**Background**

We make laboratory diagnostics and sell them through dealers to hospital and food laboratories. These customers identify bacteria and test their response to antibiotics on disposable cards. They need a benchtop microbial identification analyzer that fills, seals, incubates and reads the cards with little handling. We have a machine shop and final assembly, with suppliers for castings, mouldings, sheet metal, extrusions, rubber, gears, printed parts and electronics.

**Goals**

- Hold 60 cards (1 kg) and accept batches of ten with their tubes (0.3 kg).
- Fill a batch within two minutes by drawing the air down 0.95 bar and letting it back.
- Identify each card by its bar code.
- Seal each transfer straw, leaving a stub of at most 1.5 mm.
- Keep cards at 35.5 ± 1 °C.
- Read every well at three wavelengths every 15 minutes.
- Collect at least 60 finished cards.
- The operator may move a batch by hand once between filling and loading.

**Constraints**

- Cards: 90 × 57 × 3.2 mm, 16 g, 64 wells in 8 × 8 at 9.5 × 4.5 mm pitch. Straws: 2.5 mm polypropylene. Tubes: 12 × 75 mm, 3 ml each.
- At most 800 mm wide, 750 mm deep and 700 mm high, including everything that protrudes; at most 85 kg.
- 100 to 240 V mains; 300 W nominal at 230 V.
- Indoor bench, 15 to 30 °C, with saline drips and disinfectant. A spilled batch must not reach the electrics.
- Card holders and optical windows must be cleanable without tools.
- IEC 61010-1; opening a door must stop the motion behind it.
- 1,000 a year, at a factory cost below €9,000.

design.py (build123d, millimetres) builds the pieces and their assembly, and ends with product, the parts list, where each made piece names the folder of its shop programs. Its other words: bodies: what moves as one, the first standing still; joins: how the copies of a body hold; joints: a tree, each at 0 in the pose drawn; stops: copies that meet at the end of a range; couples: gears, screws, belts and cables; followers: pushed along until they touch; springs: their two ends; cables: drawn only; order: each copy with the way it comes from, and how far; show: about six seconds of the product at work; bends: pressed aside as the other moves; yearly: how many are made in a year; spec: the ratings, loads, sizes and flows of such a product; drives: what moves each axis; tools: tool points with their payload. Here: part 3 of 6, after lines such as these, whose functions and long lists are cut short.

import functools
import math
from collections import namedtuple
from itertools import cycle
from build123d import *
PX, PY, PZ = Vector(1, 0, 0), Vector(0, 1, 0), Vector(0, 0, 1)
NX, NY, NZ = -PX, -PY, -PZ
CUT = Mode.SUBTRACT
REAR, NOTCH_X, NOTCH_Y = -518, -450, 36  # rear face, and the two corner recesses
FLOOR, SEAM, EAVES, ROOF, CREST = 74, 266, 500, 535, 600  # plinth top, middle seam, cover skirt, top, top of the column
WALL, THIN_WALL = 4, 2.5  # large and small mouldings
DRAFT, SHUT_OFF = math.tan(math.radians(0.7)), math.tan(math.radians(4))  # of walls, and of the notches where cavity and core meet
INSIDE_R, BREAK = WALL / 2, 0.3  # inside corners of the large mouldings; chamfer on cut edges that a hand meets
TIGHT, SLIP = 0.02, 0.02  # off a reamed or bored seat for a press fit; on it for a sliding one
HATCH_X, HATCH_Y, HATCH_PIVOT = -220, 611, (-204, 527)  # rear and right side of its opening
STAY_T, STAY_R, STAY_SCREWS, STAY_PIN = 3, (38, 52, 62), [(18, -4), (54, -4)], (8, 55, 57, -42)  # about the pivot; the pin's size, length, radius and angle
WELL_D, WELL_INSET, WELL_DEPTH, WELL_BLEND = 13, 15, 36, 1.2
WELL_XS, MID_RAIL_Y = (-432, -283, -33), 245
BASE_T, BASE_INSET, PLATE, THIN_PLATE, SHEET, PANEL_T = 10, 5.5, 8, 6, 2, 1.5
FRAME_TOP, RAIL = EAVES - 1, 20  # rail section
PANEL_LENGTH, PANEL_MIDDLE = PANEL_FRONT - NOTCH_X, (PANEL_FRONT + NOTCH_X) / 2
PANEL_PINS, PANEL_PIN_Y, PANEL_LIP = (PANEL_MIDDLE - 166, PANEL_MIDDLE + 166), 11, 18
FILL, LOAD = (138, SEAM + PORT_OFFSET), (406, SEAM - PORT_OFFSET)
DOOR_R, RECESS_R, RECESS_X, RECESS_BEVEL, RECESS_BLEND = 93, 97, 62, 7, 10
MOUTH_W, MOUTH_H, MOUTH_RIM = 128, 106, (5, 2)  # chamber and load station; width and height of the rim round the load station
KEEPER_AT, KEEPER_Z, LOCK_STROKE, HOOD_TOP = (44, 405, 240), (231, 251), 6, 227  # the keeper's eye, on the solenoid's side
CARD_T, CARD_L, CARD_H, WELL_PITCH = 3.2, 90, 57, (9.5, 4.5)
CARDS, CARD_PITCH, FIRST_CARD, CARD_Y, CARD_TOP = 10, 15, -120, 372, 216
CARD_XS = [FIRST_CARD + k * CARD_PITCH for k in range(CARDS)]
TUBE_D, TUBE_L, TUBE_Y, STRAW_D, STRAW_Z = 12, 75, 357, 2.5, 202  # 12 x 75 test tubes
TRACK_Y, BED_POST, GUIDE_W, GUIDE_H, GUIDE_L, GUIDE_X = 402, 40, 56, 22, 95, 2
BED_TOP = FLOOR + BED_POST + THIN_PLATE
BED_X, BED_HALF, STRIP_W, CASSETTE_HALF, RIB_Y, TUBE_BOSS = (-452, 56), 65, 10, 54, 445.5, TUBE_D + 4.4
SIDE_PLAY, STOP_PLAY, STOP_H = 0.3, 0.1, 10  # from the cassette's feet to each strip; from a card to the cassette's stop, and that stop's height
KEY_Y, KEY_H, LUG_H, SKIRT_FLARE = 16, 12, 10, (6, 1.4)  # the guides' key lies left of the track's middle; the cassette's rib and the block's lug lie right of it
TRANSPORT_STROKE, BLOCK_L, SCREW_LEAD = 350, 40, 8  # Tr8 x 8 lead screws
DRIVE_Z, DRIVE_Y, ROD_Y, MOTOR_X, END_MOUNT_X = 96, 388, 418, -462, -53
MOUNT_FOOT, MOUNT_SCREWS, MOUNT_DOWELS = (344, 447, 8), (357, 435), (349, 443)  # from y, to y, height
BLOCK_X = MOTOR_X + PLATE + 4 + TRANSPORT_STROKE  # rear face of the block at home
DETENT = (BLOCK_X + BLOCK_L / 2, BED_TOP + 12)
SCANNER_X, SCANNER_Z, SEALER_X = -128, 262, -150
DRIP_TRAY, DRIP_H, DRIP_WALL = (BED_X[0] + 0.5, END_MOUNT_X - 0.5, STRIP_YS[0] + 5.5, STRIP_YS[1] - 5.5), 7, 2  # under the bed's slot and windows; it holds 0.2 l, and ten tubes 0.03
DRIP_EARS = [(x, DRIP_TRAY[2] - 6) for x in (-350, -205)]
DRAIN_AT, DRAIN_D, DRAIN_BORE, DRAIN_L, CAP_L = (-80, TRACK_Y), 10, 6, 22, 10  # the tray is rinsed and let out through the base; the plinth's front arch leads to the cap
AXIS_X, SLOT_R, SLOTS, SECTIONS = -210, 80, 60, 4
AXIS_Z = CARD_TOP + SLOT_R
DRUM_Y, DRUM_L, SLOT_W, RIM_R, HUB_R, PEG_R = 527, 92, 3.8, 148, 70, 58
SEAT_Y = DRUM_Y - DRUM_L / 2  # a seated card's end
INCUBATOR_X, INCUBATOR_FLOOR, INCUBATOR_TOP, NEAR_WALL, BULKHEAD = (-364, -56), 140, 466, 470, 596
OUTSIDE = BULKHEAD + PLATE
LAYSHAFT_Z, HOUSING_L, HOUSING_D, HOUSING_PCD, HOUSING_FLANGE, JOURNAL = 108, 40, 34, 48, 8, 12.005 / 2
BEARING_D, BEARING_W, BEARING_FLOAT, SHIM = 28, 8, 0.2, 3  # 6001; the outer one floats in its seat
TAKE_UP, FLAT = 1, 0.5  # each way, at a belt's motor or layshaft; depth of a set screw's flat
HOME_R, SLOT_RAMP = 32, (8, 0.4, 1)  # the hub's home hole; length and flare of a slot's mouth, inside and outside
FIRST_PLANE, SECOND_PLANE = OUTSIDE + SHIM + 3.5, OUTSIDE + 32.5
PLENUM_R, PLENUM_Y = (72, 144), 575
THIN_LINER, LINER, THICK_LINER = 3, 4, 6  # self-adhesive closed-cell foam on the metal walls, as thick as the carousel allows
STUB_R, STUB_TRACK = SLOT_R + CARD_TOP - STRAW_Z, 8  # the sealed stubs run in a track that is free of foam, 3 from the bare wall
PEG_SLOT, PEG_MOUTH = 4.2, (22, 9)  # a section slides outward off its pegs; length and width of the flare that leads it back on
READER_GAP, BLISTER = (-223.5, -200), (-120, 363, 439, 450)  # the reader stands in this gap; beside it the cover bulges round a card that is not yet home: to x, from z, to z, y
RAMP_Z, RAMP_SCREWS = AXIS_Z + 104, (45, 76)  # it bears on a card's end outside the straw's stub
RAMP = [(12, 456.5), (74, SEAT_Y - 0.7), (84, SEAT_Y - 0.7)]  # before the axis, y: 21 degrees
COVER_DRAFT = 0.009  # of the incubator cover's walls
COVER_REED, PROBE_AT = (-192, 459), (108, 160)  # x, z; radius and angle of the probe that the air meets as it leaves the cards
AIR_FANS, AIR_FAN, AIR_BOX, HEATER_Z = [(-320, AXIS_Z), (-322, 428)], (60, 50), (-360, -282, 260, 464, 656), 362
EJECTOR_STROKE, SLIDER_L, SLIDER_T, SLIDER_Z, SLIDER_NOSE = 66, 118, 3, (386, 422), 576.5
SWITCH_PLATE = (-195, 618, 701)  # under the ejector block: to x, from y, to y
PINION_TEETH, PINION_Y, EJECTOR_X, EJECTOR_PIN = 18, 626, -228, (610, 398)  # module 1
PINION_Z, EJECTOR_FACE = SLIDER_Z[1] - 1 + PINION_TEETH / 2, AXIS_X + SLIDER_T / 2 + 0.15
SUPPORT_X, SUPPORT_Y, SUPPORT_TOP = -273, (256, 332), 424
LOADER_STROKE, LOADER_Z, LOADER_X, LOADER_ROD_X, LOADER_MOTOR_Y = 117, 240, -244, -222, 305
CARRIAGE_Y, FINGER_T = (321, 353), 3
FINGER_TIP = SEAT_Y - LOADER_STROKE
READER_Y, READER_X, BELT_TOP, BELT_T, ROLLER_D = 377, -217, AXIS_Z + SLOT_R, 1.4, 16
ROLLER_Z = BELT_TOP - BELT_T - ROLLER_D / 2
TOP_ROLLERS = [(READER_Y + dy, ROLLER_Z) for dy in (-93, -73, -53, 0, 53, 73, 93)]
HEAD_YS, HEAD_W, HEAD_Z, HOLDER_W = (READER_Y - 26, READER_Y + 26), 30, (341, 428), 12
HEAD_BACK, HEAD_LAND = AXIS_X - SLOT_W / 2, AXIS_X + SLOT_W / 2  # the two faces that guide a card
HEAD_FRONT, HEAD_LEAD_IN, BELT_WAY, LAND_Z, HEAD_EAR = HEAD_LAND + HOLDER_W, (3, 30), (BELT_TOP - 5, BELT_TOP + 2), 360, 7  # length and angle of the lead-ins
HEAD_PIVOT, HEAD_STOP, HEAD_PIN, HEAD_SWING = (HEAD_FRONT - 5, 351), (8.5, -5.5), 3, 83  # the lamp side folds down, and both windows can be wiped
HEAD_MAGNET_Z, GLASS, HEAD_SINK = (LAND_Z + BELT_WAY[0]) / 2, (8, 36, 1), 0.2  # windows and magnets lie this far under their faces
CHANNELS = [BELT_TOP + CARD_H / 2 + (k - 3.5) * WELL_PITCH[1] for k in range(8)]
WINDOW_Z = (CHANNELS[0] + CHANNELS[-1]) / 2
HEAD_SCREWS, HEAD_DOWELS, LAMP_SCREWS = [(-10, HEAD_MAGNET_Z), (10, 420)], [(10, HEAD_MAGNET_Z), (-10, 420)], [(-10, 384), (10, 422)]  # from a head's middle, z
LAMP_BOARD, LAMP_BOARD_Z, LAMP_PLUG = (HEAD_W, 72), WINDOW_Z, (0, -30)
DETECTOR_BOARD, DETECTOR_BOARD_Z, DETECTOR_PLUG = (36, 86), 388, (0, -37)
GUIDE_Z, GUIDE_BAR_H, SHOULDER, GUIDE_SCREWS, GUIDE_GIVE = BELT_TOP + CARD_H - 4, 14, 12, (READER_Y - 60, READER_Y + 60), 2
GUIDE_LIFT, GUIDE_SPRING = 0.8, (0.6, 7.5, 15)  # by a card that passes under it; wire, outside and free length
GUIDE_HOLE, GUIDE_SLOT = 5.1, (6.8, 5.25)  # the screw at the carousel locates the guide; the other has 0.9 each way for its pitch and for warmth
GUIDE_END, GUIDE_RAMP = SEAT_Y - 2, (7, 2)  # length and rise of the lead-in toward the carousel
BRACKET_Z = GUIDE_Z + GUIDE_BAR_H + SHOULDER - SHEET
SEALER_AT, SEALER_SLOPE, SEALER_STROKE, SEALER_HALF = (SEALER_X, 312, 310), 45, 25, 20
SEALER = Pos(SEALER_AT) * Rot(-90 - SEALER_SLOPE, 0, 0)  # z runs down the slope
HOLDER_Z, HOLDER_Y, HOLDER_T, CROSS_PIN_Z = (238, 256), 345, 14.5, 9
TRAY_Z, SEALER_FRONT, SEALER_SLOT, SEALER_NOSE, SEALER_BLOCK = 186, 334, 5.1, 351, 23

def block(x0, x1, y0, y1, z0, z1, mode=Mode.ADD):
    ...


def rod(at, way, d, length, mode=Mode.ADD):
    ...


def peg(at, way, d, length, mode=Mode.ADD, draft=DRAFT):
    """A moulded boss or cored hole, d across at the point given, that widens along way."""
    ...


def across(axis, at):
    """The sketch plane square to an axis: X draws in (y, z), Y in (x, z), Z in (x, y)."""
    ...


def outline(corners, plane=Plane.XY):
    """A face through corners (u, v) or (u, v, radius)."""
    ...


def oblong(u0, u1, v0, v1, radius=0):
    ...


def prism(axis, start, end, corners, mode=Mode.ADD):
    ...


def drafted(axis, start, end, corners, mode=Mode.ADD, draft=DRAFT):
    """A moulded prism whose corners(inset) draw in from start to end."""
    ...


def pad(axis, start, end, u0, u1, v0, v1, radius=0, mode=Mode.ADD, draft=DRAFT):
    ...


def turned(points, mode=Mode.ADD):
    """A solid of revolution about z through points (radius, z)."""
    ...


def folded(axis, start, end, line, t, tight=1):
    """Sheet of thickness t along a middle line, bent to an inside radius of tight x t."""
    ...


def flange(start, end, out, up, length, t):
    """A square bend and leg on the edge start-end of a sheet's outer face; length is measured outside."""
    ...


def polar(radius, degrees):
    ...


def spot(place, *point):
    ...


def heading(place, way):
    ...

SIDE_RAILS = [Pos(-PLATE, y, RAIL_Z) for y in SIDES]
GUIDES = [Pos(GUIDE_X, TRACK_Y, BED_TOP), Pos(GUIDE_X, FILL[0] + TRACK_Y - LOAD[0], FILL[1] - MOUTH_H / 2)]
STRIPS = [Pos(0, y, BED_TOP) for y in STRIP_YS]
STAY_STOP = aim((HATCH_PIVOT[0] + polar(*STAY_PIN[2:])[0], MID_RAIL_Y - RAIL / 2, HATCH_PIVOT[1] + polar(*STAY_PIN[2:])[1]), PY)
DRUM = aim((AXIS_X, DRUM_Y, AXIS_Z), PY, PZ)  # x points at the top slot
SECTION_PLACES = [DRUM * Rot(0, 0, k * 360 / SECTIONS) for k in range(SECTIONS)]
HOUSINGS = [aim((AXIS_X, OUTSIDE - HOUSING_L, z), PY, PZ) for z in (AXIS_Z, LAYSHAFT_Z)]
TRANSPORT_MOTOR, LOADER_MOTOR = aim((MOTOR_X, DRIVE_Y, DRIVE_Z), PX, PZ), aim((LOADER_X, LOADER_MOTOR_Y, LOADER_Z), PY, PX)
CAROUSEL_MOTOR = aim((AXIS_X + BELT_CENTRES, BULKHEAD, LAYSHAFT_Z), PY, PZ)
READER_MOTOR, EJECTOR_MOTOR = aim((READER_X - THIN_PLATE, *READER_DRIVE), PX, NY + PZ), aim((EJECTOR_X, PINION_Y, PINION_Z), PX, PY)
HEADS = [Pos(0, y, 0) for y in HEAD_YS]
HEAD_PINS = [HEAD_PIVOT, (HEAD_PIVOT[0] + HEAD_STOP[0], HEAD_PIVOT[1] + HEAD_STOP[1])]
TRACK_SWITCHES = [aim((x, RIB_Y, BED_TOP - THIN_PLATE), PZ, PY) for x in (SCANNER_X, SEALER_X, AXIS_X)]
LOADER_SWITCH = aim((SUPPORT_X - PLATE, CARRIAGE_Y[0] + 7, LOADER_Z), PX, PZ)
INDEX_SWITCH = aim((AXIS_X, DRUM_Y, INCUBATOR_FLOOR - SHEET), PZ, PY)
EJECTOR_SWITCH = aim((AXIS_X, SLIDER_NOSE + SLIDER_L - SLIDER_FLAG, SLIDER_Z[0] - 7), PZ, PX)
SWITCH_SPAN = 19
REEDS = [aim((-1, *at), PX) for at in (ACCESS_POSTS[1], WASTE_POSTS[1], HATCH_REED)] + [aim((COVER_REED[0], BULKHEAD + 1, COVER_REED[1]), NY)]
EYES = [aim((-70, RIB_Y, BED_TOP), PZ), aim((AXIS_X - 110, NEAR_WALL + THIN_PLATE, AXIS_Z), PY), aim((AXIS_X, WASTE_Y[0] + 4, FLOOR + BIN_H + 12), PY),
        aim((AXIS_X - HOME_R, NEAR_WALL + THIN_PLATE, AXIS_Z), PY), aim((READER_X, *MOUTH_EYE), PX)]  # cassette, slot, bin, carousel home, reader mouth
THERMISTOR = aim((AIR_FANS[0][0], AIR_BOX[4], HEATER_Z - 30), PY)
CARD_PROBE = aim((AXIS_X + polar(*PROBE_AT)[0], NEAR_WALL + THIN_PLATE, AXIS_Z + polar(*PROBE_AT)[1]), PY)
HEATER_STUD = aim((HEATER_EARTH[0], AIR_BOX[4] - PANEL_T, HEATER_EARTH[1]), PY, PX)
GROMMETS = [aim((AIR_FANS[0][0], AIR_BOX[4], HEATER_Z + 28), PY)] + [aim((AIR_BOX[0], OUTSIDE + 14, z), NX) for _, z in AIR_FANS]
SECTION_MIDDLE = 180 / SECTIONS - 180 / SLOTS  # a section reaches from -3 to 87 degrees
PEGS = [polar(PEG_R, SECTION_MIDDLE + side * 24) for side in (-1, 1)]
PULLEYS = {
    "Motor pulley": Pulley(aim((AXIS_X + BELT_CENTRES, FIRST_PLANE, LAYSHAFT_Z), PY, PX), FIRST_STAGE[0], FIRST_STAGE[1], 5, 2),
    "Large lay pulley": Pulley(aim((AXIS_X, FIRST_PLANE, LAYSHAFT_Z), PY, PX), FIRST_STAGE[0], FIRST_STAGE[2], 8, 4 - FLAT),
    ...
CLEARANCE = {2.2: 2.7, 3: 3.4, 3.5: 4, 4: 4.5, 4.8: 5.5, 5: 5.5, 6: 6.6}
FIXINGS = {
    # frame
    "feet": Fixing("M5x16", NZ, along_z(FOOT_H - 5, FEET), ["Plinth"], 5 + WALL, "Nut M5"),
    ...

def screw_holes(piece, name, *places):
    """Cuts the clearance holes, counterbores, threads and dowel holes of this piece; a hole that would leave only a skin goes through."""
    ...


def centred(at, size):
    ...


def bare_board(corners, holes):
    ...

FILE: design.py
def make_side_panel(deburred=True):
    height, middle = FRAME_TOP - FLOOR, PANEL_MIDDLE
    with BuildPart() as panel:  # left and right alike: the top lip has the holes of both
        block(-PANEL_LENGTH / 2, PANEL_LENGTH / 2, 0, PANEL_T, 2 * PANEL_T, height - 2 * PANEL_T)
        if deburred:
            chamfer(panel.edges().filter_by(Axis.Z), BREAK)
        for z, out, lip in ((2 * PANEL_T, NZ, PANEL_LIP), (height - 2 * PANEL_T, PZ, RAIL + 4)):
            flange((8 - PANEL_LENGTH / 2, 0, z), (PANEL_LENGTH / 2 - 8, 0, z), out, PY, lip, PANEL_T)
        for x in PANEL_PINS:
            rod((x - middle, PANEL_PIN_Y, 0), PZ, 4.3, PANEL_T, CUT)
        rod((0, PANEL_PIN_Y, 0), PZ, 4, PANEL_T, CUT)  # earth stud
        for x in {side * (x - middle) for x in WELL_XS for side in (-1, 1)}:
            rod((x, WELL_INSET, height), NZ, CLEARANCE[4], PANEL_T, CUT)
    return panel.part


def make_side_rail():
    with BuildPart() as rail:
        block(NOTCH_X + SHEET + PLATE, 0, -RAIL / 2, RAIL / 2, -RAIL / 2, RAIL / 2)
        screw_holes(rail, "Side rail", SIDE_RAILS[1])
    return rail.part


def make_middle_rail():
    with BuildPart() as rail:
        block(REAR + SHEET, -PLATE, MID_RAIL_Y - RAIL / 2, MID_RAIL_Y + RAIL / 2, FRAME_TOP - RAIL, FRAME_TOP)
        rod(STAY_STOP.position, PY, STAY_PIN[0] - TIGHT, RAIL, CUT)
        screw_holes(rail, "Middle rail")
    return rail.part


def make_load_hood():
    y0, y1, half = TRACK_Y - BED_HALF - 3, LOAD[0] + MOUTH_W / 2 + 2, PANEL_T / 2
    with BuildPart() as hood:
        folded("X", 2 * PANEL_T, RECESS_X - WALL - 1, [(y0, BED_TOP - 4), (y0, HOOD_TOP - half), (y1, HOOD_TOP - half), (y1, BED_TOP - 4)], PANEL_T)
        flange((2 * PANEL_T, y0 + 8, HOOD_TOP - PANEL_T), (2 * PANEL_T, y1 - 8, HOOD_TOP - PANEL_T), NX, PZ, 22, PANEL_T)
        screw_holes(hood, "Load hood")
    return hood.part

# ================================================================ transport and cassette
def switch_window(place):
    """The opening that a slotted switch stands in."""
    with Locations(place):
        Box(13.6, 7.6, 20, mode=CUT)


def make_track_bed():
    with BuildPart() as bed:
        slot, y0, y1 = GUIDE_W / 2 + 1, TRACK_Y - BED_HALF, TRACK_Y + BED_HALF
        prism("Z", BED_TOP - THIN_PLATE, BED_TOP, [(BED_X[0], y0), (BED_X[1], y0, 4), (BED_X[1], y1, 4), (BED_X[0], y1), (BED_X[0], TRACK_Y + slot),
                                                   (END_MOUNT_X, TRACK_Y + slot, 3), (END_MOUNT_X, TRACK_Y - slot, 3), (BED_X[0], TRACK_Y - slot)])
        for place in TRACK_SWITCHES:
            switch_window(place)
        rod(EYES[0].position, NZ, 6, THIN_PLATE, CUT)
        screw_holes(bed, "Track bed")
    return bed.part


def make_drip_tray():
    x0, x1, y0, y1 = DRIP_TRAY
    with BuildPart() as tray:
        pad("Z", FLOOR, FLOOR + DRIP_H, *DRIP_TRAY, 6)
        for x, y in DRIP_EARS:
            pad("Z", FLOOR, FLOOR + DRIP_WALL, x - 7, x + 7, y - 6, y0 + 5, 4)
        pad("Z", FLOOR + DRIP_H, FLOOR + DRIP_WALL, x0 + DRIP_WALL, x1 - DRIP_WALL, y0 + DRIP_WALL, y1 - DRIP_WALL, 6 - DRIP_WALL, CUT)
        fillet(tray.edges(Select.LAST).group_by(Axis.Z)[0], DRIP_WALL / 2)
        peg((*DRAIN_AT, FLOOR - DRAIN_L), PZ, DRAIN_D, DRAIN_L, draft=0.009)
        peg((*DRAIN_AT, FLOOR + DRIP_WALL), NZ, DRAIN_BORE, DRAIN_L + DRIP_WALL, CUT, 0.009)
        screw_holes(tray, "Drip tray")
    return tray.part


def make_guide_strip():
    half = STRIP_W / 2
    with BuildPart() as strip:  # its nose leads the cassette in
        prism("Z", 0, THIN_PLATE, [(BED_X[0], -half), (25, -half), (45, -1.5), (45, 1.5), (25, half), (BED_X[0], half)])
        screw_holes(strip, "Guide strip", STRIPS[0])
    return strip.part


def make_cassette_guide():
    with BuildPart() as guide:
        prism("Z", 0, GUIDE_H, oblong(-GUIDE_L / 2, GUIDE_L / 2, -GUIDE_W / 2, GUIDE_W / 2, 4))
        block(-GUIDE_L / 2, GUIDE_L / 2, -KEY_Y - 3, -KEY_Y + 3, GUIDE_H, GUIDE_H + KEY_H)  # a cassette that is the wrong way round meets this key at once
        screw_holes(guide, "Cassette guide", GUIDES[0])
    return guide.part


def mount_outline(y0, y1, top):
    """An upright between two feet."""
    left, right, foot = MOUNT_FOOT[0], MOUNT_FOOT[1], FLOOR + MOUNT_FOOT[2]
    return [(left, FLOOR), (right, FLOOR), (right, foot), (y1, foot, 5.5), (y1, top, 3), (y0, top, 3), (y0, foot, 5.5), (left, foot)]


def make_motor_mount():
    with BuildPart() as mount:
        prism("X", MOTOR_X, MOTOR_X + PLATE, mount_outline(DRIVE_Y - 21, ROD_Y + 7, BED_TOP - 2))
        rod((MOTOR_X, DRIVE_Y, DRIVE_Z), PX, 22.1, PLATE, CUT)
        rod((MOTOR_X, ROD_Y, DRIVE_Z), PX, 8, PLATE, CUT)
        screw_holes(mount, "Motor mount")
    return mount.part


def make_end_mount():
    with BuildPart() as mount:
        prism("X", END_MOUNT_X, END_MOUNT_X + PLATE, mount_outline(DRIVE_Y - 13, ROD_Y + 7, DRIVE_Z + 13))
        rod((END_MOUNT_X, DRIVE_Y, DRIVE_Z), PX, 16 + SLIP, PLATE, CUT)  # 625 bearing, 16 G7: it floats
        rod((END_MOUNT_X, ROD_Y, DRIVE_Z), PX, 8, PLATE, CUT)
        screw_holes(mount, "End mount")
    return mount.part


def make_transport_block():
    y0, y1, low, top, lug = TRACK_Y - GUIDE_W / 2, TRACK_Y + GUIDE_W / 2, DRIVE_Z - 14, BED_TOP + GUIDE_H, TRACK_Y + KEY_Y - 7
    with BuildPart() as carrier:  # the cassette's rib stops on the lug
        prism("X", BLOCK_X, BLOCK_X + BLOCK_L, [(y0, low, 2), (y1, low, 2), (y1, top + LUG_H, 1), (lug, top + LUG_H, 1), (lug, top, 8.5), (y0, top, 2)])
        rod((BLOCK_X, DRIVE_Y, DRIVE_Z), PX, 10.4, BLOCK_L, CUT)
        rod((BLOCK_X, ROD_Y, DRIVE_Z), PX, 8.1, BLOCK_L, CUT)
        for side in (-1, 1):
            rod((DETENT[0], TRACK_Y + side * GUIDE_W / 2, DETENT[1]), NY * side, 8, 18, CUT)
        screw_holes(carrier, "Transport block")
    return carrier.part


CASSETTE_X, CASSETTE_DECK, TEETH_YS = (FIRST_CARD - 13, CARD_XS[-1] + 13), CARD_TOP - CARD_H, (CARD_Y + 14, CARD_Y + 74)


def make_cassette():
    (x0, x1), under, skirt, fine = CASSETTE_X, CASSETTE_DECK - THIN_WALL, GUIDE_W / 2 + 0.4, 0.009
    right, (run, flare) = TRACK_Y + CASSETTE_HALF, SKIRT_FLARE
    ribs = (TRACK_Y - skirt - flare, TRACK_Y + KEY_Y, TRACK_Y + skirt + flare, RIB_Y, right - THIN_WALL - 1)

    def skirt_line(side, e):  # its nose flares at 13 degrees, and presses the plunger's ball in gently
        stations = [(x0 + 3 + e, flare), (x0 + 3 + run + e, 0), (x1 - 3 - e, 0)]
        return [(x, TRACK_Y + side * (skirt + out + e)) for x, out in stations] + [(x, TRACK_Y + side * (skirt + out + THIN_WALL - e)) for x, out in stations[::-1]]

    with BuildPart() as cassette:
        prism("Z", under, CASSETTE_DECK, [(x0, TRACK_Y - CASSETTE_HALF, 3), (x1, TRACK_Y - CASSETTE_HALF, 3), (x1, TRACK_Y - 24, 3), (x1 + 26, TRACK_Y - 24, 3),
                                         (x1 + 26, TRACK_Y + 24, 3), (x1, TRACK_Y + 24, 3), (x1, right, 3), (x0 - 16, right, 3), (x0 - 16, TRACK_Y + 10, 3), (x0, TRACK_Y + 10, 3)])  # the tab in front is the barcode panel
        for side in (-1, 1):
            drafted("Z", under, BED_TOP, lambda e: skirt_line(side, e), draft=fine)
        for y, foot in ((RIB_Y - THIN_WALL / 2, BED_TOP + 1.5), (right - THIN_WALL, BED_TOP)):
            pad("Z", under, foot, x0 + 3, x1 - 3, y, y + THIN_WALL, draft=fine)
        pad("Z", under, BED_TOP + GUIDE_H + 2, BLOCK_X + BLOCK_L, x1 + 23, TRACK_Y + KEY_Y - THIN_WALL / 2, TRACK_Y + KEY_Y + THIN_WALL / 2, draft=fine)  # end stop and key
        roots = cassette.edges().filter_by_position(Axis.Z, under - 0.01, under + 0.01)
        fillet([e for e in roots if x0 + 1 < e.center().X < x1 + 24 and min(abs(e.center().Y - y) for y in ribs) < THIN_WALL], THIN_WALL / 2)
        for x in CARD_XS:
            peg((x, TUBE_Y, BED_TOP), PZ, TUBE_BOSS, under - BED_TOP, draft=fine)
        for x in CARD_XS:
            peg((x, TUBE_Y, BED_TOP + 2), PZ, TUBE_D + 0.3, CASSETTE_DECK - BED_TOP, CUT, fine)
            pad("Z", BED_TOP, BED_TOP + 9, x - 1.7, x + 1.7, RIB_Y - 3, RIB_Y + 3, mode=CUT)  # the notch under each card
        for k in range(CARDS + 1):  # teeth between the cards
            x, half = FIRST_CARD + (k - 0.5) * CARD_PITCH, (CARD_PITCH - CARD_T - 0.4) / 2
            for y in TEETH_YS:
                pad("Z", CASSETTE_DECK, CASSETTE_DECK + 22, x - (half if k else 4), x + (half if k < CARDS else 3), y - 1.1, y + 1.1, draft=fine)
        pad("Z", CASSETTE_DECK, CASSETTE_DECK + STOP_H, x0 + 3, x1 - 3, CARD_Y - 2.2, CARD_Y - STOP_PLAY, draft=fine)  # the cards stand against it
        pad("Z", CASSETTE_DECK, CASSETTE_DECK + 34, x1 + 23.5, x1 + 26, TRACK_Y - 20, TRACK_Y + 20, draft=fine)  # handle
        fillet(cassette.edges(Select.LAST).group_by(Axis.Z)[0].filter_by(Axis.Y).sort_by(Axis.X)[0], THIN_WALL / 2)
        roots = cassette.edges().filter_by_position(Axis.Z, CASSETTE_DECK - 0.01, CASSETTE_DECK + 0.01).filter_by(Axis.X)
        fillet([e for e in roots if min(abs(e.center().Y - y) for y in (CARD_Y - 2.2, *TEETH_YS)) < 1.2], 1.1)  # none where a card stands
        pad("Z", BED_TOP - 1, DETENT[1] + 6, DETENT[0] - 2.2, DETENT[0] + 2.2, TRACK_Y - skirt - 4, TRACK_Y + skirt + 4, mode=CUT)
    return cassette.part


# ================================================================ incubator
def ring_points(radius, half_width, slot):
    """The two sides of a slot at a radius."""
    return [tuple(Vector(radius, side * half_width).rotate(Axis.Z, slot * 360 / SLOTS))[:2] for side in (-1, 1)]


def section_faces(e, inner_flare=0, outer_flare=0):
    """Outside and card room of a carousel section, e thinner on every face than at its middle."""
    count, pitch, half, deep = SLOTS // SECTIONS, 360 / SLOTS, SLOT_W / 2 + e, SLOT_R + CARD_H + 0.3
    first, last = -pitch / 2, (count - 0.5) * pitch

    def edge(radius, inset, angle):
        return tuple(Vector(radius, inset if angle < 0 else -inset).rotate(Axis.Z, angle))[:2]

    inner, outer, crest = [], [], []
    for slot in range(count):
        root, tip = ring_points(SLOT_R - 0.3 - e, half + inner_flare, slot), ring_points(SLOT_R + 5 - e, half + inner_flare, slot)
        inner += [tip[0], root[0], root[1], tip[1]]
        root, tip = ring_points(deep + e, half + outer_flare, slot), ring_points(deep - 6 + e, half + outer_flare, slot)
        outer += [tip[0], root[0], root[1], tip[1]]
        top, low = ring_points(deep + 2.8 - e, half + 2.8 - 2 * e, slot), ring_points(deep - 3 - e, half + 3.3 - 2 * e, slot)
        crest += [low[0], top[0], top[1], low[1]]
    inner[0], inner[-1], outer[0], outer[-1] = edge(SLOT_R + 5, 2.5 - e, first), edge(SLOT_R + 5, 2.5 - e, last), edge(deep - 12, 2.8 - e, first), edge(deep - 12, 2.8 - e, last)
    ends = [edge(radius, 0.1 + e, angle) for radius, angle in ((deep - 3, last), (SLOT_R - 3 + e, last), (SLOT_R - 3 + e, first), (deep - 3, first))]
    with BuildSketch() as outside:
        with BuildLine():
            Polyline(ends[2], ends[3], *crest[1:-1], ends[0], ends[1])
            ThreePointArc(ends[1], polar(SLOT_R - 3 + e, (first + last) / 2), ends[2])
        make_face()
    return outside.face(), outline(inner + outer[::-1])


def section_half(way, which):
    levels = [(0,), (DRUM_L / 2 - SLOT_RAMP[0],), (DRUM_L / 2, *SLOT_RAMP[1:])] if which and way < 0 else [(0,), (DRUM_L / 2,)]  # the cards come in from below z
    return Solid.make_loft([(Pos(0, 0, way * z) * section_faces(z * 0.009, *flares)[which]).outer_wire() for z, *flares in levels], ruled=True)


def make_carousel_section():
    pitch, half, (run, flare) = 360 / SLOTS, PEG_SLOT / 2, PEG_MOUTH
    first, last = -pitch / 2 + 0.3, 360 / SECTIONS - pitch / 2 - 0.3
    with BuildPart() as section:
        add([section_half(way, 0) for way in (-1, 1)])
        for inner, outer in ((HUB_R - 26, SLOT_R - 2), (SLOT_R + CARD_H - 3.5, RIM_R)):  # flange and stiffening rib
            revolve(Rot(0, 0, first) * outline(oblong(inner, outer, -1.5, 1.5), Plane.XZ), Axis.Z, last - first)
        add([section_half(way, 1) for way in (-1, 1)], mode=CUT)
        with PolarLocations(RIM_R, SLOTS // SECTIONS, 0, 360 / SECTIONS):  # the notches that the index switch counts
            Box(11, 4, 4, mode=CUT)
        with BuildSketch(Plane.XY.offset(-2)):
            with Locations(*[Pos(*at) * Rot(0, 0, SECTION_MIDDLE) for at in PEGS]):
                Circle(PEG_SLOT / 2)
                Polygon((0, half), (-PEG_SLOT, half), (-run, flare / 2), (-run, -flare / 2), (-PEG_SLOT, -half), (0, -half), align=None)
        extrude(amount=4, mode=CUT)
        screw_holes(section, "Carousel section", SECTION_PLACES[0])
    return section.part


def make_hub_plate():
    with BuildPart() as hub:
        rod((0, 0, 1.5), PZ, 2 * HUB_R, THIN_PLATE)
        rod((0, 0, 1.5), PZ, 12, THIN_PLATE, CUT)
        rod((0, -HOME_R, 1.5), PZ, 10, THIN_PLATE, CUT)
        with PolarLocations(0, SECTIONS):
            with Locations(*PEGS):
                Cylinder((4 - TIGHT) / 2, 20, mode=CUT)
        screw_holes(hub, "Hub plate", DRUM)
    return hub.part


SHAFT_FLAT = (SECOND_PLANE - 14 - DRUM_Y, SECOND_PLANE - 5 - DRUM_Y)
LAYSHAFT_FLAT = (HOUSING_L + FIRST_PLANE + 4 - OUTSIDE, HOUSING_L + SECOND_PLANE - 5 - OUTSIDE)


def make_carousel_shaft():
    face, seat = 1.5 + THIN_PLATE, OUTSIDE - HOUSING_L - DRUM_Y
    end, slide = SECOND_PLANE + 8 - DRUM_Y, (12 - SLIP) / 2
    with BuildPart() as shaft:  # 12 k5 in two 6001 bearings; the pulley slides on beyond them
        turned([(0, 2), (5.48, 2), (5.98, 2.5), (5.98, face), (19, face), (19, face + 7), (8, face + 7), (8, seat), (JOURNAL, seat),
                (JOURNAL, seat + HOUSING_L), (slide, seat + HOUSING_L + 0.5), (slide, end - 0.5), (slide - 0.5, end), (0, end)])
        block(-6, 6, PULLEYS["Carousel pulley"].flat, 7, *SHAFT_FLAT, CUT)
        screw_holes(shaft, "Carousel shaft", DRUM)
    return shaft.part


def make_layshaft():
    end, slide = HOUSING_L + SECOND_PLANE - OUTSIDE + 7, (8 - SLIP) / 2
    with BuildPart() as shaft:
        turned([(0, -4), (7.5, -4), (7.5, 0), (JOURNAL, 0), (JOURNAL, HOUSING_L - 0.7), (JOURNAL - 0.5, HOUSING_L - 0.2), (slide, HOUSING_L - 0.2), (slide, end - 0.5), (slide - 0.5, end), (0, end)])
        block(-4, 4, PULLEYS["Small lay pulley"].flat, 5, *LAYSHAFT_FLAT, CUT)
    return shaft.part


def make_bearing_housing():
    r, seat, top, bore = HOUSING_D / 2, HOUSING_L - PLATE, HOUSING_L, (BEARING_D + SLIP) / 2
    outer = top - BEARING_W - BEARING_FLOAT
    with BuildPart() as housing:  # two 6001 seats, 28 H7: the inner bearing is bonded and locates the shaft
        turned([(bore + 0.5, 0), (r, 0), (r, seat - HOUSING_FLANGE), (HOUSING_PCD / 2 + 5, seat - HOUSING_FLANGE), (HOUSING_PCD / 2 + 5, seat), (r - 0.02, seat), (r - 0.02, top - 0.5), (r - 0.52, top), (bore + 0.5, top), (bore, top - 0.5), (bore, outer),
                (12, outer), (12, BEARING_W), (bore, BEARING_W), (bore, 0.5)])
        screw_holes(housing, "Bearing housing", HOUSINGS[0])
    return housing.part


def make_spacer_sleeve():
    with BuildPart() as sleeve:  # from the inner ring to the pulley's hub
        turned(oblong(6.1, 8, 0, SECOND_PLANE - 13 - OUTSIDE))
    return sleeve.part


def make_bearing_spacer():
    with BuildPart() as spacer:  # between the inner rings, so that no pressing force goes through the balls
        turned(oblong(6.1, 8, 0, HOUSING_L - 2 * BEARING_W))
    return spacer.part


def make_bulkhead():
    x0, x1 = INCUBATOR_X
    with BuildPart() as wall:
        prism("Y", BULKHEAD, OUTSIDE, [(x0, FLOOR), (x1, FLOOR), (x1, INCUBATOR_TOP, 3), (x0, INCUBATOR_TOP, 3)])
        rod(HOUSINGS[0].position, PY, HOUSING_D, HOUSING_L, CUT)
        rod(HOUSINGS[1].position, PY, HOUSING_D + 2 * TAKE_UP, HOUSING_L, CUT)
        rod(CAROUSEL_MOTOR.position, PY, 22 + 2 * TAKE_UP, PLATE, CUT)
        for x, z in AIR_FANS:
            rod((x, BULKHEAD, z), PY, AIR_FAN[0] - 4, PLATE, CUT)
        prism("Y", BULKHEAD, OUTSIDE, oblong(AXIS_X - 3, AXIS_X + 5, SLIDER_Z[0] - 2, SLIDER_Z[1] + 2, 2), CUT)
        rod(REEDS[3].position + NY, PY, 6, PLATE, CUT)
        screw_holes(wall, "Bulkhead")
    return wall.part


def make_incubator_wall():
    (x0, x1), y0, y1, notch = INCUBATOR_X, NEAR_WALL, NEAR_WALL + THIN_PLATE, (READER_GAP[0], READER_GAP[1] + 3, 330)
    with BuildPart() as wall:
        prism("Y", y0, y1, [(x0, FLOOR), (x1, FLOOR), (x1, AXIS_Z), (notch[1], AXIS_Z), (notch[1], notch[2], 3), (notch[0], notch[2], 3), (notch[0], INCUBATOR_TOP), (x0, INCUBATOR_TOP, 3)])
        prism("Y", y0, y1, oblong(AXIS_X - 4, AXIS_X + 4, CASSETTE_DECK - 3, CARD_TOP + 3, 2), CUT)  # entry slot
        rod((LOADER_ROD_X, y0, LOADER_Z), PY, 6.05, THIN_PLATE, CUT)
        for place in EYES[1::2] + [CARD_PROBE]:
            rod(place.position, NY, 6, THIN_PLATE, CUT)
        screw_holes(wall, "Incubator wall")
    return wall.part


def cover_lap(y):
    """How far the incubator cover reaches back and down at y: its open edges lean, so that the mould's halves shut off along them."""
    return (y - NEAR_WALL + 3) * SHUT_OFF


def cover_seams():
    """Trims a roof or a front wall of the incubator along the cover's leaning edges."""
    y0, y1 = NEAR_WALL - 4, OUTSIDE + 4
    prism("Z", INCUBATOR_TOP - 2 * THICK_LINER, INCUBATOR_TOP + 2 * SHEET, [(HATCH_X - cover_lap(y0), y0), (HATCH_X + 1, y0), (HATCH_X + 1, y1), (HATCH_X - cover_lap(y1), y1)], CUT)
    prism("X", INCUBATOR_X[1] - 2 * LINER, INCUBATOR_X[1] + 2 * SHEET, [(y0, AXIS_Z - cover_lap(y0)), (y1, AXIS_Z - cover_lap(y1)), (y1, AXIS_Z + 1), (y0, AXIS_Z + 1)], CUT)


def make_incubator_shell():
    x, z = INCUBATOR_X[0] - SHEET / 2, INCUBATOR_TOP + SHEET / 2
    with BuildPart() as shell:
        folded("Y", NEAR_WALL - 3, OUTSIDE + 3, [(x, INCUBATOR_FLOOR - 22), (x, z), (HATCH_X, z)], SHEET)
        cover_seams()
        screw_holes(shell, "Incubator shell")
    return shell.part


def make_incubator_floor():
    (x0, x1), half = INCUBATOR_X, SHEET / 2
    with BuildPart() as floor:
        folded("Y", NEAR_WALL + THIN_PLATE + 0.4, BULKHEAD - 0.4, [(x0 + half, INCUBATOR_FLOOR - 22), (x0 + half, INCUBATOR_FLOOR - half), (x1 + half, INCUBATOR_FLOOR - half), (x1 + half, AXIS_Z)], SHEET)
        block(x1, x1 + SHEET, NEAR_WALL - 3, OUTSIDE + 3, INCUBATOR_FLOOR + 10, AXIS_Z)
        cover_seams()
        switch_window(INDEX_SWITCH)
        screw_holes(floor, "Incubator floor")
    return floor.part


def incubator_cover_body(depth=0):
    """The lift-off cover's outside, or its room, which is open at the rear and the bottom."""
    rim = BULKHEAD - 0.5 + bool(depth)

    def corners(e):
        lap, front, top = cover_lap(rim - e / COVER_DRAFT) - 1 + 5 * bool(depth), INCUBATOR_X[1] + 4 - e - depth, INCUBATOR_TOP + 3 - e - depth
        return [(HATCH_X - lap, AXIS_Z - lap), (front, AXIS_Z - lap), (front, top, 130 - e - depth), (HATCH_X - lap, top)]

    with BuildPart() as body:
        drafted("Y", rim, NEAR_WALL - 3 + depth, corners, draft=COVER_DRAFT)
        if depth == 3:
            fillet([e for e in body.edges().group_by(Axis.Y)[0] if e.center().X > HATCH_X and e.center().Z > AXIS_Z], depth / 2)
    return body.part


def blister(start, depth=0, beyond=0, mode=Mode.ADD):
    """The cover's bulge, or the room that lies depth under its skin; it is open toward the reader."""
    (x1, z0, z1, y), x0, lean = BLISTER, READER_GAP[1] - beyond, SHUT_OFF / COVER_DRAFT
    drafted("Y", start, y + depth, lambda e: [(x0 + lean * e, z0 + depth + e), (x1 - depth - e, z0 + depth + e, 6 - depth - e),
                                              (x1 - depth - e, z1 - depth - e, 6 - depth - e), (x0 + lean * e, z1 - depth - e)], mode, COVER_DRAFT)


def make_incubator_cover():
    y = NEAR_WALL - 3
    with BuildPart() as cover:
        add(incubator_cover_body())
        add(incubator_cover_body(3), mode=CUT)
        block(HATCH_X, READER_GAP[1], y - 1, y + 3, AXIS_Z - 1, INCUBATOR_TOP - 6, CUT)
        blister(y)
        blister(NEAR_WALL, 3, 5, CUT)
        for level in (y, BLISTER[3] + 3):  # the bulge's root outside, and its floor inside
            fillet([e for e in cover.edges().filter_by_position(Axis.Y, level - 0.01, level + 0.01)
                    if READER_GAP[1] + 5 < e.center().X < BLISTER[0] + 1 and BLISTER[1] - 1 < e.center().Z < BLISTER[2] + 1], 1.5)
        prism("Y", y, y + 3, [(AXIS_X + 17, AXIS_Z + 4), (AXIS_X + 17, AXIS_Z - 18, 4), (-72, AXIS_Z - 18, 4), (-72, AXIS_Z + 4)])
        screw_holes(cover, "Incubator cover")
    return cover.part


def make_seating_ramp():
    back = BLISTER[3] + 3
    with BuildPart() as ramp:  # the belt leaves a card 16 short of its seat; as the carousel turns, this wear part pushes it home
        prism("Z", RAMP_Z - THIN_PLATE / 2, RAMP_Z + THIN_PLATE / 2, [(AXIS_X + RAMP[-1][0], back), (AXIS_X + RAMP[0][0], back)] + [(AXIS_X + dx, y, r) for (dx, y), r in zip(RAMP, (1, 30, 1))])
        screw_holes(ramp, "Seating ramp")
    return ramp.part


LINED_X, LINED_Z = (INCUBATOR_X[0] + 0.5, INCUBATOR_X[1] - 0.5), (INCUBATOR_FLOOR + 0.5, INCUBATOR_TOP - 0.5)
LINED_Y = (NEAR_WALL + THIN_PLATE + THIN_LINER + 0.5, BULKHEAD - THICK_LINER - 0.5)


def near_wall_liner(side, mode):
    """The foam on the near wall, outside or inside the stubs' track."""
    (x0, x1), (z0, z1), y = LINED_X, LINED_Z, NEAR_WALL + THIN_PLATE
    with BuildPart() as liner:
        prism("Y", y, y + THIN_LINER, [(x0, z0), (x1, z0, 3), (x1, AXIS_Z), (READER_GAP[1], AXIS_Z), (READER_GAP[1], 328), (READER_GAP[0], 328), (READER_GAP[0], z1), (x0, z1, 3)])
        prism("Y", y, y + THIN_LINER, oblong(AXIS_X - 4, AXIS_X + 4, CASSETTE_DECK - 3, CARD_TOP + 3, 2), CUT)
        for point in [place.position for place in EYES[1::2] + [CARD_PROBE]] + FIXINGS["support edge"].at:
            rod(point, PY, 12, THIN_LINER, CUT)
        rod((AXIS_X, y, AXIS_Z), PY, 2 * STUB_R + side * STUB_TRACK, THIN_LINER, mode)
    return liner.part


def make_wall_liner():
    return near_wall_liner(1, CUT)


def make_inner_liner():
    return near_wall_liner(-1, Mode.INTERSECT)


def make_bulkhead_liner():
    (x0, x1), (z0, z1), (x, z) = LINED_X, LINED_Z, COVER_REED
    with BuildPart() as liner:
        prism("Y", BULKHEAD - THICK_LINER, BULKHEAD, [(x0, z0), (x1, z0, 3), (x1, z1, 127), (x + 7, z1), (x + 7, z - 7), (x - 7, z - 7), (x - 7, z1), (x0, z1, 3)])
        rod((AXIS_X, BULKHEAD, AXIS_Z), NY, 2 * PLENUM_R[1] + 2, THICK_LINER, CUT)
        rod((AIR_FANS[1][0], BULKHEAD, AIR_FANS[1][1]), NY, AIR_FAN[0], THICK_LINER, CUT)
        rod(FIXINGS["ejector"].at[1], NY, 10, THICK_LINER, CUT)
    return liner.part


def make_plenum_liner():
    y = BULKHEAD - LINER
    with BuildPart() as liner:  # a ring, open at the fan
        rod((AXIS_X, y, AXIS_Z), PY, 2 * PLENUM_R[1] - 8, LINER)
        rod((AXIS_X, y, AXIS_Z), PY, 2 * PLENUM_R[0] + 8, LINER, CUT)
        block(INCUBATOR_X[0], AXIS_X, y, BULKHEAD, AXIS_Z - AIR_FAN[0] / 2, AXIS_Z + AIR_FAN[0] / 2, CUT)
        prism("Y", y, BULKHEAD, oblong(EJECTOR_X + 1, AXIS_X + 7, SLIDER_Z[0] - 6, SLIDER_Z[1] + 4, 3), CUT)
    return liner.part


def make_rear_liner():
    with BuildPart() as liner:
        block(INCUBATOR_X[0], INCUBATOR_X[0] + LINER, *LINED_Y, INCUBATOR_FLOOR + 0.5, INCUBATOR_TOP - SHEET)
    return liner.part


def make_roof_liner():
    with BuildPart() as liner:
        block(INCUBATOR_X[0] + LINER + 0.5, HATCH_X, *LINED_Y, INCUBATOR_TOP - THICK_LINER, INCUBATOR_TOP)
        cover_seams()
    return liner.part


def make_front_liner():
    with BuildPart() as liner:
        block(INCUBATOR_X[1] - LINER, INCUBATOR_X[1], *LINED_Y, INCUBATOR_FLOOR + SHEET, AXIS_Z)
        cover_seams()
    return liner.part


def make_floor_liner():
    with BuildPart() as liner:
        block(INCUBATOR_X[0] + LINER + 0.5, INCUBATOR_X[1] - LINER - 0.5, *LINED_Y, INCUBATOR_FLOOR, INCUBATOR_FLOOR + THICK_LINER)
        prism("Z", INCUBATOR_FLOOR, INCUBATOR_FLOOR + THICK_LINER, oblong(*centred((AXIS_X, DRUM_Y), (12, SWITCH_SPAN + 12)), 3), CUT)
    return liner.part


def make_plenum():
    (inner, outer), face, back, lean, r = PLENUM_R, PLENUM_Y - DRUM_Y, BULKHEAD - DRUM_Y, 0.4, THIN_WALL / 2
    with BuildPart() as plenum:
        turned([(inner - 16, back), (inner - 16, back - THIN_WALL), (inner, back - THIN_WALL, r), (inner + lean, face, r + THIN_WALL), (outer - lean, face, r + THIN_WALL), (outer, back), (outer - THIN_WALL, back),
                (outer - THIN_WALL - lean, face + THIN_WALL, r), (inner + THIN_WALL + lean, face + THIN_WALL, r), (inner + THIN_WALL, back)])
        with BuildSketch(Plane.XY.offset(face)):
            with PolarLocations((inner + outer) / 2, 22, 20, 320, endpoint=True):
                SlotOverall(56, 3, rotation=35)
            with Locations((sum(SLIDER_Z) / 2 - AXIS_Z, 0)):
                Rectangle(SLIDER_Z[1] - SLIDER_Z[0] + 3, SLIDER_T + 3)
        extrude(amount=THIN_WALL, mode=CUT)
        screw_holes(plenum, "Plenum", DRUM)
    return plenum.part


def make_air_box():
    (x0, x1, z0, z1, y), t = AIR_BOX, PANEL_T
    b = 2 * t + 0.5
    with BuildPart() as box:
        block(x0 + 2 * t, x1 - 2 * t, y - t, y, z0 + 2 * t, z1 - 2 * t)
        flange((x0 + 2 * t, y, z0 + b), (x0 + 2 * t, y, z1 - b), NX, NY, y - OUTSIDE, t)
        flange((x0 + b, y, z1 - 2 * t), (x1 - b, y, z1 - 2 * t), PZ, NY, y - OUTSIDE, t)
        flange((x1 - 2 * t, y, z0 + b), (x1 - 2 * t, y, z1 - b), PX, NY, y - OUTSIDE - 2 * t, t)
        flange((x1 - t, OUTSIDE + 2 * t, z0 + b), (x1 - t, OUTSIDE + 2 * t, z1 - b), NY, PX, 18, t)
        flange((x0 + b, y, z0 + 2 * t), (x1 - b, y, z0 + 2 * t), NZ, NY, y - OUTSIDE - 2 * t, t)
        flange((x0 + b, OUTSIDE + 2 * t, z0 + t), (x1 - b, OUTSIDE + 2 * t, z0 + t), NY, NZ, 18, t)
        rod(THERMISTOR.position, NY, 4.3, t, CUT)
        rod(HEATER_STUD.position, PY, 4, t, CUT)  # earth stud
        for place in GROMMETS:
            rod(place.position, heading(place, NZ), 9, t, CUT)
        screw_holes(box, "Air box")
    return box.part


# ================================================================ ejector
def make_ejector_block():
    with BuildPart() as guide:
        prism("X", EJECTOR_X, EJECTOR_FACE, oblong(OUTSIDE, OUTSIDE + 44, SLIDER_Z[0] - 10, PINION_Z + 29))
        block(AXIS_X - SLIDER_T / 2 - 0.15, EJECTOR_FACE, OUTSIDE, OUTSIDE + 44, SLIDER_Z[0] - 0.1, SLIDER_Z[1] + 0.1, CUT)
        rod((EJECTOR_X, PINION_Y, PINION_Z), PX, 22.1, 30, CUT)
        rod((EJECTOR_X, *EJECTOR_PIN), PX, 4 - TIGHT, 30, CUT)
        screw_holes(guide, "Ejector block")
    return guide.part


def make_ejector_cover():
    with BuildPart() as cover:
        prism("X", EJECTOR_FACE, EJECTOR_FACE + PANEL_T, oblong(OUTSIDE + 1, OUTSIDE + 44, SLIDER_Z[0] - 10, PINION_Z + 29, 2))
        rod((EJECTOR_FACE, PINION_Y, PINION_Z), PX, 22, PANEL_T, CUT)
        screw_holes(cover, "Ejector cover")
    return cover.part


def make_switch_plate():
    (x1, y0, y1), top = SWITCH_PLATE, spot(EJECTOR_SWITCH, 0, 0, -3)
    with BuildPart() as plate:
        prism("Z", top.Z - THIN_PLATE, top.Z, oblong(EJECTOR_X, x1, y0, y1, 3))
        rod(top, NZ, 7, THIN_PLATE, CUT)  # for the switch's lead
        screw_holes(plate, "Switch plate")
    return plate.part


RACK_GAPS = [PINION_Y + k * math.pi for k in range(-1, 23)]
BACKLASH = 0.1


def make_ejector_slider():
    x, (z0, z1), lean = AXIS_X - SLIDER_T / 2, SLIDER_Z, math.tan(math.radians(20))
    half = math.pi / 4 + BACKLASH / 2
    with BuildPart() as slider:
        prism("X", x, x + SLIDER_T, [(SLIDER_NOSE, z0, 2), (SLIDER_NOSE + SLIDER_L, z0), (SLIDER_NOSE + SLIDER_L, z1), (SLIDER_NOSE, z1, 2)])
        with BuildSketch(across("X", x)):
            with Locations((EJECTOR_PIN[0] + EJECTOR_STROKE / 2, EJECTOR_PIN[1])):
                SlotOverall(EJECTOR_STROKE + 4.4, 4.4)
            with Locations(*[(y, z1 - 1) for y in RACK_GAPS]):
                Polygon((-half + 1.25 * lean, -1.25), (half - 1.25 * lean, -1.25), (half + lean, 1), (-half - lean, 1), align=None)
        extrude(amount=SLIDER_T, mode=CUT)
    return slider.part


def make_pinion():
    pitch = PINION_TEETH / 2
    base, root, tip = pitch * math.cos(math.radians(20)), pitch - 1.25, pitch + 1

    def flank(radius):
        roll = math.acos(min(base / radius, 1))
        return math.degrees((math.pi / 2 - BACKLASH) / 2 / pitch + math.tan(math.radians(20)) - math.radians(20) - math.tan(roll) + roll)

    with BuildPart() as pinion:  # module 1, 20 degrees; a tooth points down into the rack
        with BuildSketch(Plane.XY.offset(-2)):
            with BuildLine():
                for k in range(PINION_TEETH):
                    middle = -90 + k * 360 / PINION_TEETH
                    for side in (-1, 1):
                        Line(polar(root, middle + side * flank(base)), polar(base, middle + side * flank(base)))
                        ThreePointArc(*[polar(r, middle + side * flank(r)) for r in (base, pitch + 0.2, tip)])
                    RadiusArc(polar(tip, middle - flank(tip)), polar(tip, middle + flank(tip)), -tip)
                    RadiusArc(polar(root, middle + flank(base)), polar(root, middle + 360 / PINION_TEETH - flank(base)), -root)
            make_face()
        extrude(amount=4)
        rod((0, 0, 2), PZ, 12, 6)
        rod((0, 0, -2), PZ, 5, 10, CUT)
        rod((0, 0, 4.5), PY, 3, 6, CUT)
    return pinion.part


# ================================================================ loader and reader
def make_support_wall():
    (y0, y1), x = SUPPORT_Y, SUPPORT_X - PLATE
    with BuildPart() as wall:
        prism("X", x, SUPPORT_X, [(y0, FLOOR), (y1, FLOOR), (y1, CARD_TOP + 5, 8), (NEAR_WALL, CARD_TOP + 5), (NEAR_WALL, SUPPORT_TOP), (y0, SUPPORT_TOP, 10)])
        prism("X", x, SUPPORT_X, oblong(READER_Y - 40, READER_Y + 40, 285, 385, 10), CUT)  # for the looms
        switch_window(LOADER_SWITCH)
        screw_holes(wall, "Support wall")
    return wall.part


def make_loader_mount():
    y = LOADER_MOTOR_Y
    with BuildPart() as mount:
        prism("Y", y, y + PLATE, [(SUPPORT_X, LOADER_Z - 22), (LOADER_ROD_X + 8, LOADER_Z - 22, 3), (LOADER_ROD_X + 8, LOADER_Z + 22, 3), (SUPPORT_X, LOADER_Z + 22)])
        rod(LOADER_MOTOR.position, PY, 22.1, PLATE, CUT)
        rod((LOADER_ROD_X, y, LOADER_Z), PY, 6, PLATE, CUT)
        screw_holes(mount, "Loader mount")
    return mount.part

def make_loader_carriage():
    (y0, y1), x0, x1 = CARRIAGE_Y, LOADER_X - 13, AXIS_X - FINGER_T / 2
    with BuildPart() as carriage:  # the fin is the home flag
        prism("Y", y0, y1, [(x0, LOADER_Z - 14, 2), (x1, LOADER_Z - 14), (x1, LOADER_Z + 14), (x0, LOADER_Z + 14, 2), (x0, LOADER_Z + 1.5, 4), (SUPPORT_X + 1, LOADER_Z + 1.5),
                            (SUPPORT_X + 1, LOADER_Z - 1.5), (x0, LOADER_Z - 1.5, 4)])
        rod((LOADER_X, y0, LOADER_Z), PY, 10.4, y1 - y0, CUT)
        rod((LOADER_ROD_X, y0, LOADER_Z), PY, 6.1, y1 - y0, CUT)
        screw_holes(carriage, "Loader carriage")
    return carriage.part


def make_loader_finger():
    y0, y1, low = CARRIAGE_Y[1] - 18, CARRIAGE_Y[1] - 2, CARD_TOP - 9
    with BuildPart() as finger:
        prism("X", AXIS_X - FINGER_T / 2, AXIS_X + FINGER_T / 2, [(y0, low, 5), (FINGER_TIP, low, 1), (FINGER_TIP, CARD_TOP - 1, 1), (y1, CARD_TOP - 1, 2), (y1, LOADER_Z + 14, 2), (y0, LOADER_Z + 14, 2)])
        screw_holes(finger, "Loader finger")
    return finger.part


def make_reader_plate():
    x, top = READER_X - THIN_PLATE, BRACKET_Z - 3
    side = [(46, 264, 5), (76, 291, 8), (101, ROLLER_Z - 8, 5), (101, top, 3)]
    with BuildPart() as plate:
        prism("X", x, READER_X, [(READER_Y + dy, z, r) for dy, z, r in side] + [(READER_Y - dy, z, r) for dy, z, r in side[::-1]])
        rod(READER_MOTOR.position, PX, 22 + 2 * TAKE_UP, THIN_PLATE, CUT)
        for y in HEAD_YS:
            prism("X", x, READER_X, oblong(y - 5.5, y + 5.5, CHANNELS[0] - 4, CHANNELS[-1] + 4, 2), CUT)
        prism("X", x, READER_X, oblong(*centred((SEAT_Y, AXIS_Z + STUB_R), (12, STUB_TRACK + 4)), 2), CUT)  # the stubs pass here
        rod(EYES[4].position, NX, 6, THIN_PLATE, CUT)
        screw_holes(plate, "Reader plate")
    return plate.part


def make_roller():
    r, groove = ROLLER_D / 2, AXIS_X - READER_X
    with BuildPart() as roller:
        turned([(2.55, 0.15), (r + 1, 0.15), (r + 1, groove - 3.5), (r, groove - 3.5), (r, groove + 3.5), (r + 1, groove + 3.5), (r + 1, SHOULDER - 0.15), (2.55, SHOULDER - 0.15)])
    return roller.part


def card_face(x, way, bevelled):
    """What both halves of a head have toward the card: the belt's way, the window's pocket, the light channels, a magnet's seat and the lead-ins; way points into the metal."""
    half, (run, angle) = HEAD_W / 2, HEAD_LEAD_IN
    block(x, AXIS_X + way * 4, -half, half, *BELT_WAY, CUT)
    prism("X", x, x + way * (GLASS[2] + HEAD_SINK), oblong(*centred((0, WINDOW_Z), (GLASS[0] + 2, GLASS[1] + 4)), 3.5), CUT)
    for z in CHANNELS:
        rod((x, 0, z), PX * way, 2.5, HOLDER_W, CUT)
    rod((HEAD_LAND, 0, HEAD_MAGNET_Z), PX * way, 8.1, 3 + HEAD_SINK, CUT)
    for side in (-1, 1) if bevelled else ():
        prism("Z", BELT_WAY[1], HEAD_Z[1], [(x, side * (half - run)), (x, side * half), (x + way * run * math.tan(math.radians(angle)), side * half)], CUT)


def make_optical_head(bevelled=True):
    (z0, z1), half, tip = HEAD_Z, HEAD_W / 2, HEAD_PIVOT[0] + 12
    with BuildPart() as head:  # the detector side, with the hinge's ears and the land that the lamp holder shuts on
        prism("Y", -half, half, [(READER_X, z0), (tip, z0), (tip, LAND_Z), (HEAD_LAND, LAND_Z), (HEAD_LAND, BELT_WAY[0]), (HEAD_BACK, BELT_WAY[0]), (HEAD_BACK, z1), (READER_X, z1)])
        block(HEAD_LAND, tip, HEAD_EAR - half, half - HEAD_EAR, z0, LAND_Z, CUT)
        prism("X", HEAD_BACK, HEAD_LAND, oblong(HEAD_EAR - half, half - HEAD_EAR, z0 - 5, LAND_Z, 3.5), CUT)
        card_face(HEAD_BACK, -1, bevelled)
        for x, z in HEAD_PINS:
            rod((x, -half, z), PY, HEAD_PIN - TIGHT, HEAD_W, CUT)
        screw_holes(head, "Optical head", HEADS[0])
    return head.part


def make_lamp_holder(bevelled=True):
    half, tongue = HEAD_W / 2, HEAD_W / 2 - HEAD_EAR - 0.1
    side = [(tongue, HEAD_PIVOT[1] - 6), (tongue, BELT_WAY[1], 5.5), (half, BELT_WAY[1]), (half, HEAD_Z[1])]
    with BuildPart() as holder:
        prism("X", HEAD_LAND, HEAD_FRONT, side + [(-y, *rest) for y, *rest in side[::-1]])
        prism("X", HEAD_FRONT - 2, HEAD_FRONT, oblong(*centred((0, WINDOW_Z), (11, 40)), 3.5), CUT)  # room for the lamps
        card_face(HEAD_LAND, 1, bevelled)
        rod((HEAD_PIVOT[0], -half, HEAD_PIVOT[1]), PY, HEAD_PIN + 0.05, HEAD_W, CUT)
        screw_holes(holder, "Lamp holder", HEADS[0])
    return holder.part


def make_lamp_board():
    return bare_board(oblong(*centred((0, 0), LAMP_BOARD), 1), [(-dy, z - LAMP_BOARD_Z) for dy, z in LAMP_SCREWS])


def make_detector_board():
    return bare_board(oblong(*centred((0, 0), DETECTOR_BOARD), 1), [(dy, z - DETECTOR_BOARD_Z) for dy, z in HEAD_SCREWS])


def guide_ramp():
    """The wedge (y, z) that is cut from the groove's roof, so that a card lifts the guide as it leaves the carousel."""
    (run, rise), roof = GUIDE_RAMP, BELT_TOP + CARD_H - GUIDE_LIFT
    return [(GUIDE_END - run, roof), (GUIDE_END, roof), (GUIDE_END, roof + rise)]


def make_card_guide(ramped=True):
    y0, y1, half = TOP_ROLLERS[0][0] - 2, GUIDE_END, SLOT_W / 2
    mouth = y1 - GUIDE_RAMP[0] - 1
    with BuildPart() as guide:
        block(AXIS_X - 6, AXIS_X + 6, y0, y1, GUIDE_Z, BRACKET_Z - GUIDE_GIVE)  # it stops on the bracket
        for y in GUIDE_SCREWS:  # spring seats, with M4 heat-set inserts
            rod((AXIS_X, y, GUIDE_Z + GUIDE_BAR_H), PZ, 8, SHOULDER, CUT)
            rod((AXIS_X, y, GUIDE_Z + GUIDE_BAR_H), NZ, 5, 9, CUT)
        # flared, and open to the front where a card leaves with the carousel
        groove = [(-half, y0), (half, y0), (half, y1 - 29), (3.6, y1 - 23), (6, y1 - 23), (6, y1), (-6, y1), (-6, mouth), (-3.6, mouth), (-half, mouth - 8)]
        prism("Z", GUIDE_Z, BELT_TOP + CARD_H - GUIDE_LIFT, [(AXIS_X + dx, y) for dx, y in groove], CUT)
        if ramped:
            prism("X", AXIS_X - 6, AXIS_X + 6, guide_ramp(), CUT)
    return guide.part


def make_guide_bracket():
    x = READER_X - THIN_PLATE - SHEET / 2
    with BuildPart() as bracket:
        folded("Y", READER_Y - 80, READER_Y + 80, [(x, BRACKET_Z - 19), (x, BRACKET_Z + SHEET / 2), (AXIS_X + 7, BRACKET_Z + SHEET / 2)], SHEET)
        rod((AXIS_X, GUIDE_SCREWS[1], BRACKET_Z), PZ, GUIDE_HOLE, SHEET, CUT)
        with BuildSketch(across("Z", BRACKET_Z)):
            with Locations((AXIS_X, GUIDE_SCREWS[0])):
                SlotOverall(*GUIDE_SLOT, rotation=90)
        extrude(amount=SHEET, mode=CUT)
        screw_holes(bracket, "Guide bracket")
    return bracket.part


def make_guide_spring():
    wire, outer, _ = GUIDE_SPRING
    with BuildPart() as spring:
        turned(oblong(outer / 2 - wire, outer / 2, 0, SHOULDER - SHEET))
    return spring.part


def make_scanner_bracket():
    with BuildPart() as bracket:
        folded("X", SCANNER_X - 21, SCANNER_X + 21, [(446, SCANNER_Z - SHEET / 2), (NEAR_WALL - SHEET / 2, SCANNER_Z - SHEET / 2), (NEAR_WALL - SHEET / 2, SCANNER_Z - 22)], SHEET)
        screw_holes(bracket, "Scanner bracket")
    return bracket.part


# ================================================================ sealer
def on_slope(across_, along):
    """(y, z) of a point in the sealer's slanted frame."""
    return tuple(spot(SEALER, 0, across_, along))[1:]


def make_sealer_block():
    with BuildPart() as mount:
        block(-SEALER_HALF, SEALER_HALF, -SEALER_BLOCK, SEALER_BLOCK, -10, 0)
        rod((0, 0, -10), PZ, 10, 10, CUT)
        screw_holes(mount, "Sealer block", SEALER)
    return mount.part


def make_sealer_shaft():
    with BuildPart() as shaft:
        turned([(3, -5), (4.52, -5), (5.02, -4.5), (5.02, 0), (5.98, 0), (5.98, 55.5), (5.48, 56), (3, 56)])
        with BuildSketch(Plane.YZ):
            with Locations((0, CROSS_PIN_Z + SEALER_STROKE / 2)):
                SlotOverall(SEALER_STROKE + SEALER_SLOT, SEALER_SLOT, rotation=90)
        extrude(amount=7, both=True, mode=CUT)
    return shaft.part


def make_sealer_carriage():
    nose = on_slope(9, 34)
    with BuildPart() as carriage:
        prism("X", SEALER_X - 12, SEALER_X + 12, [on_slope(-11, 2), on_slope(-11, 34), (*nose, 5.5), (HOLDER_Y, nose[1] - HOLDER_Y + nose[0]), (HOLDER_Y, HOLDER_Z[0]),
                                                  (HOLDER_Y - 14, HOLDER_Z[0]), (HOLDER_Y - 14, HOLDER_Z[0] + 18, 6), (*on_slope(13, 24), 6), on_slope(13, 2)])
        rod(SEALER.position, heading(SEALER, PZ), 12.05, 70, CUT)
        rod(spot(SEALER, -13, 0, CROSS_PIN_Z), PX, 5.05, 26, CUT)
        screw_holes(carriage, "Sealer carriage")
    return carriage.part


def make_cross_pin():
    half = [(2.5, 12.1), (1.6, 12.1), (1.6, 12.75), (2.5, 12.75), (2.5, 14.2), (2.2, 14.5), (0, 14.5)]  # DIN 6799 3.2 grooves
    with BuildPart() as pin:
        turned([(r, -z) for r, z in half[::-1]] + half)
        rod((-3, 0, 0), PX, 3, 6, CUT)
    return pin.part
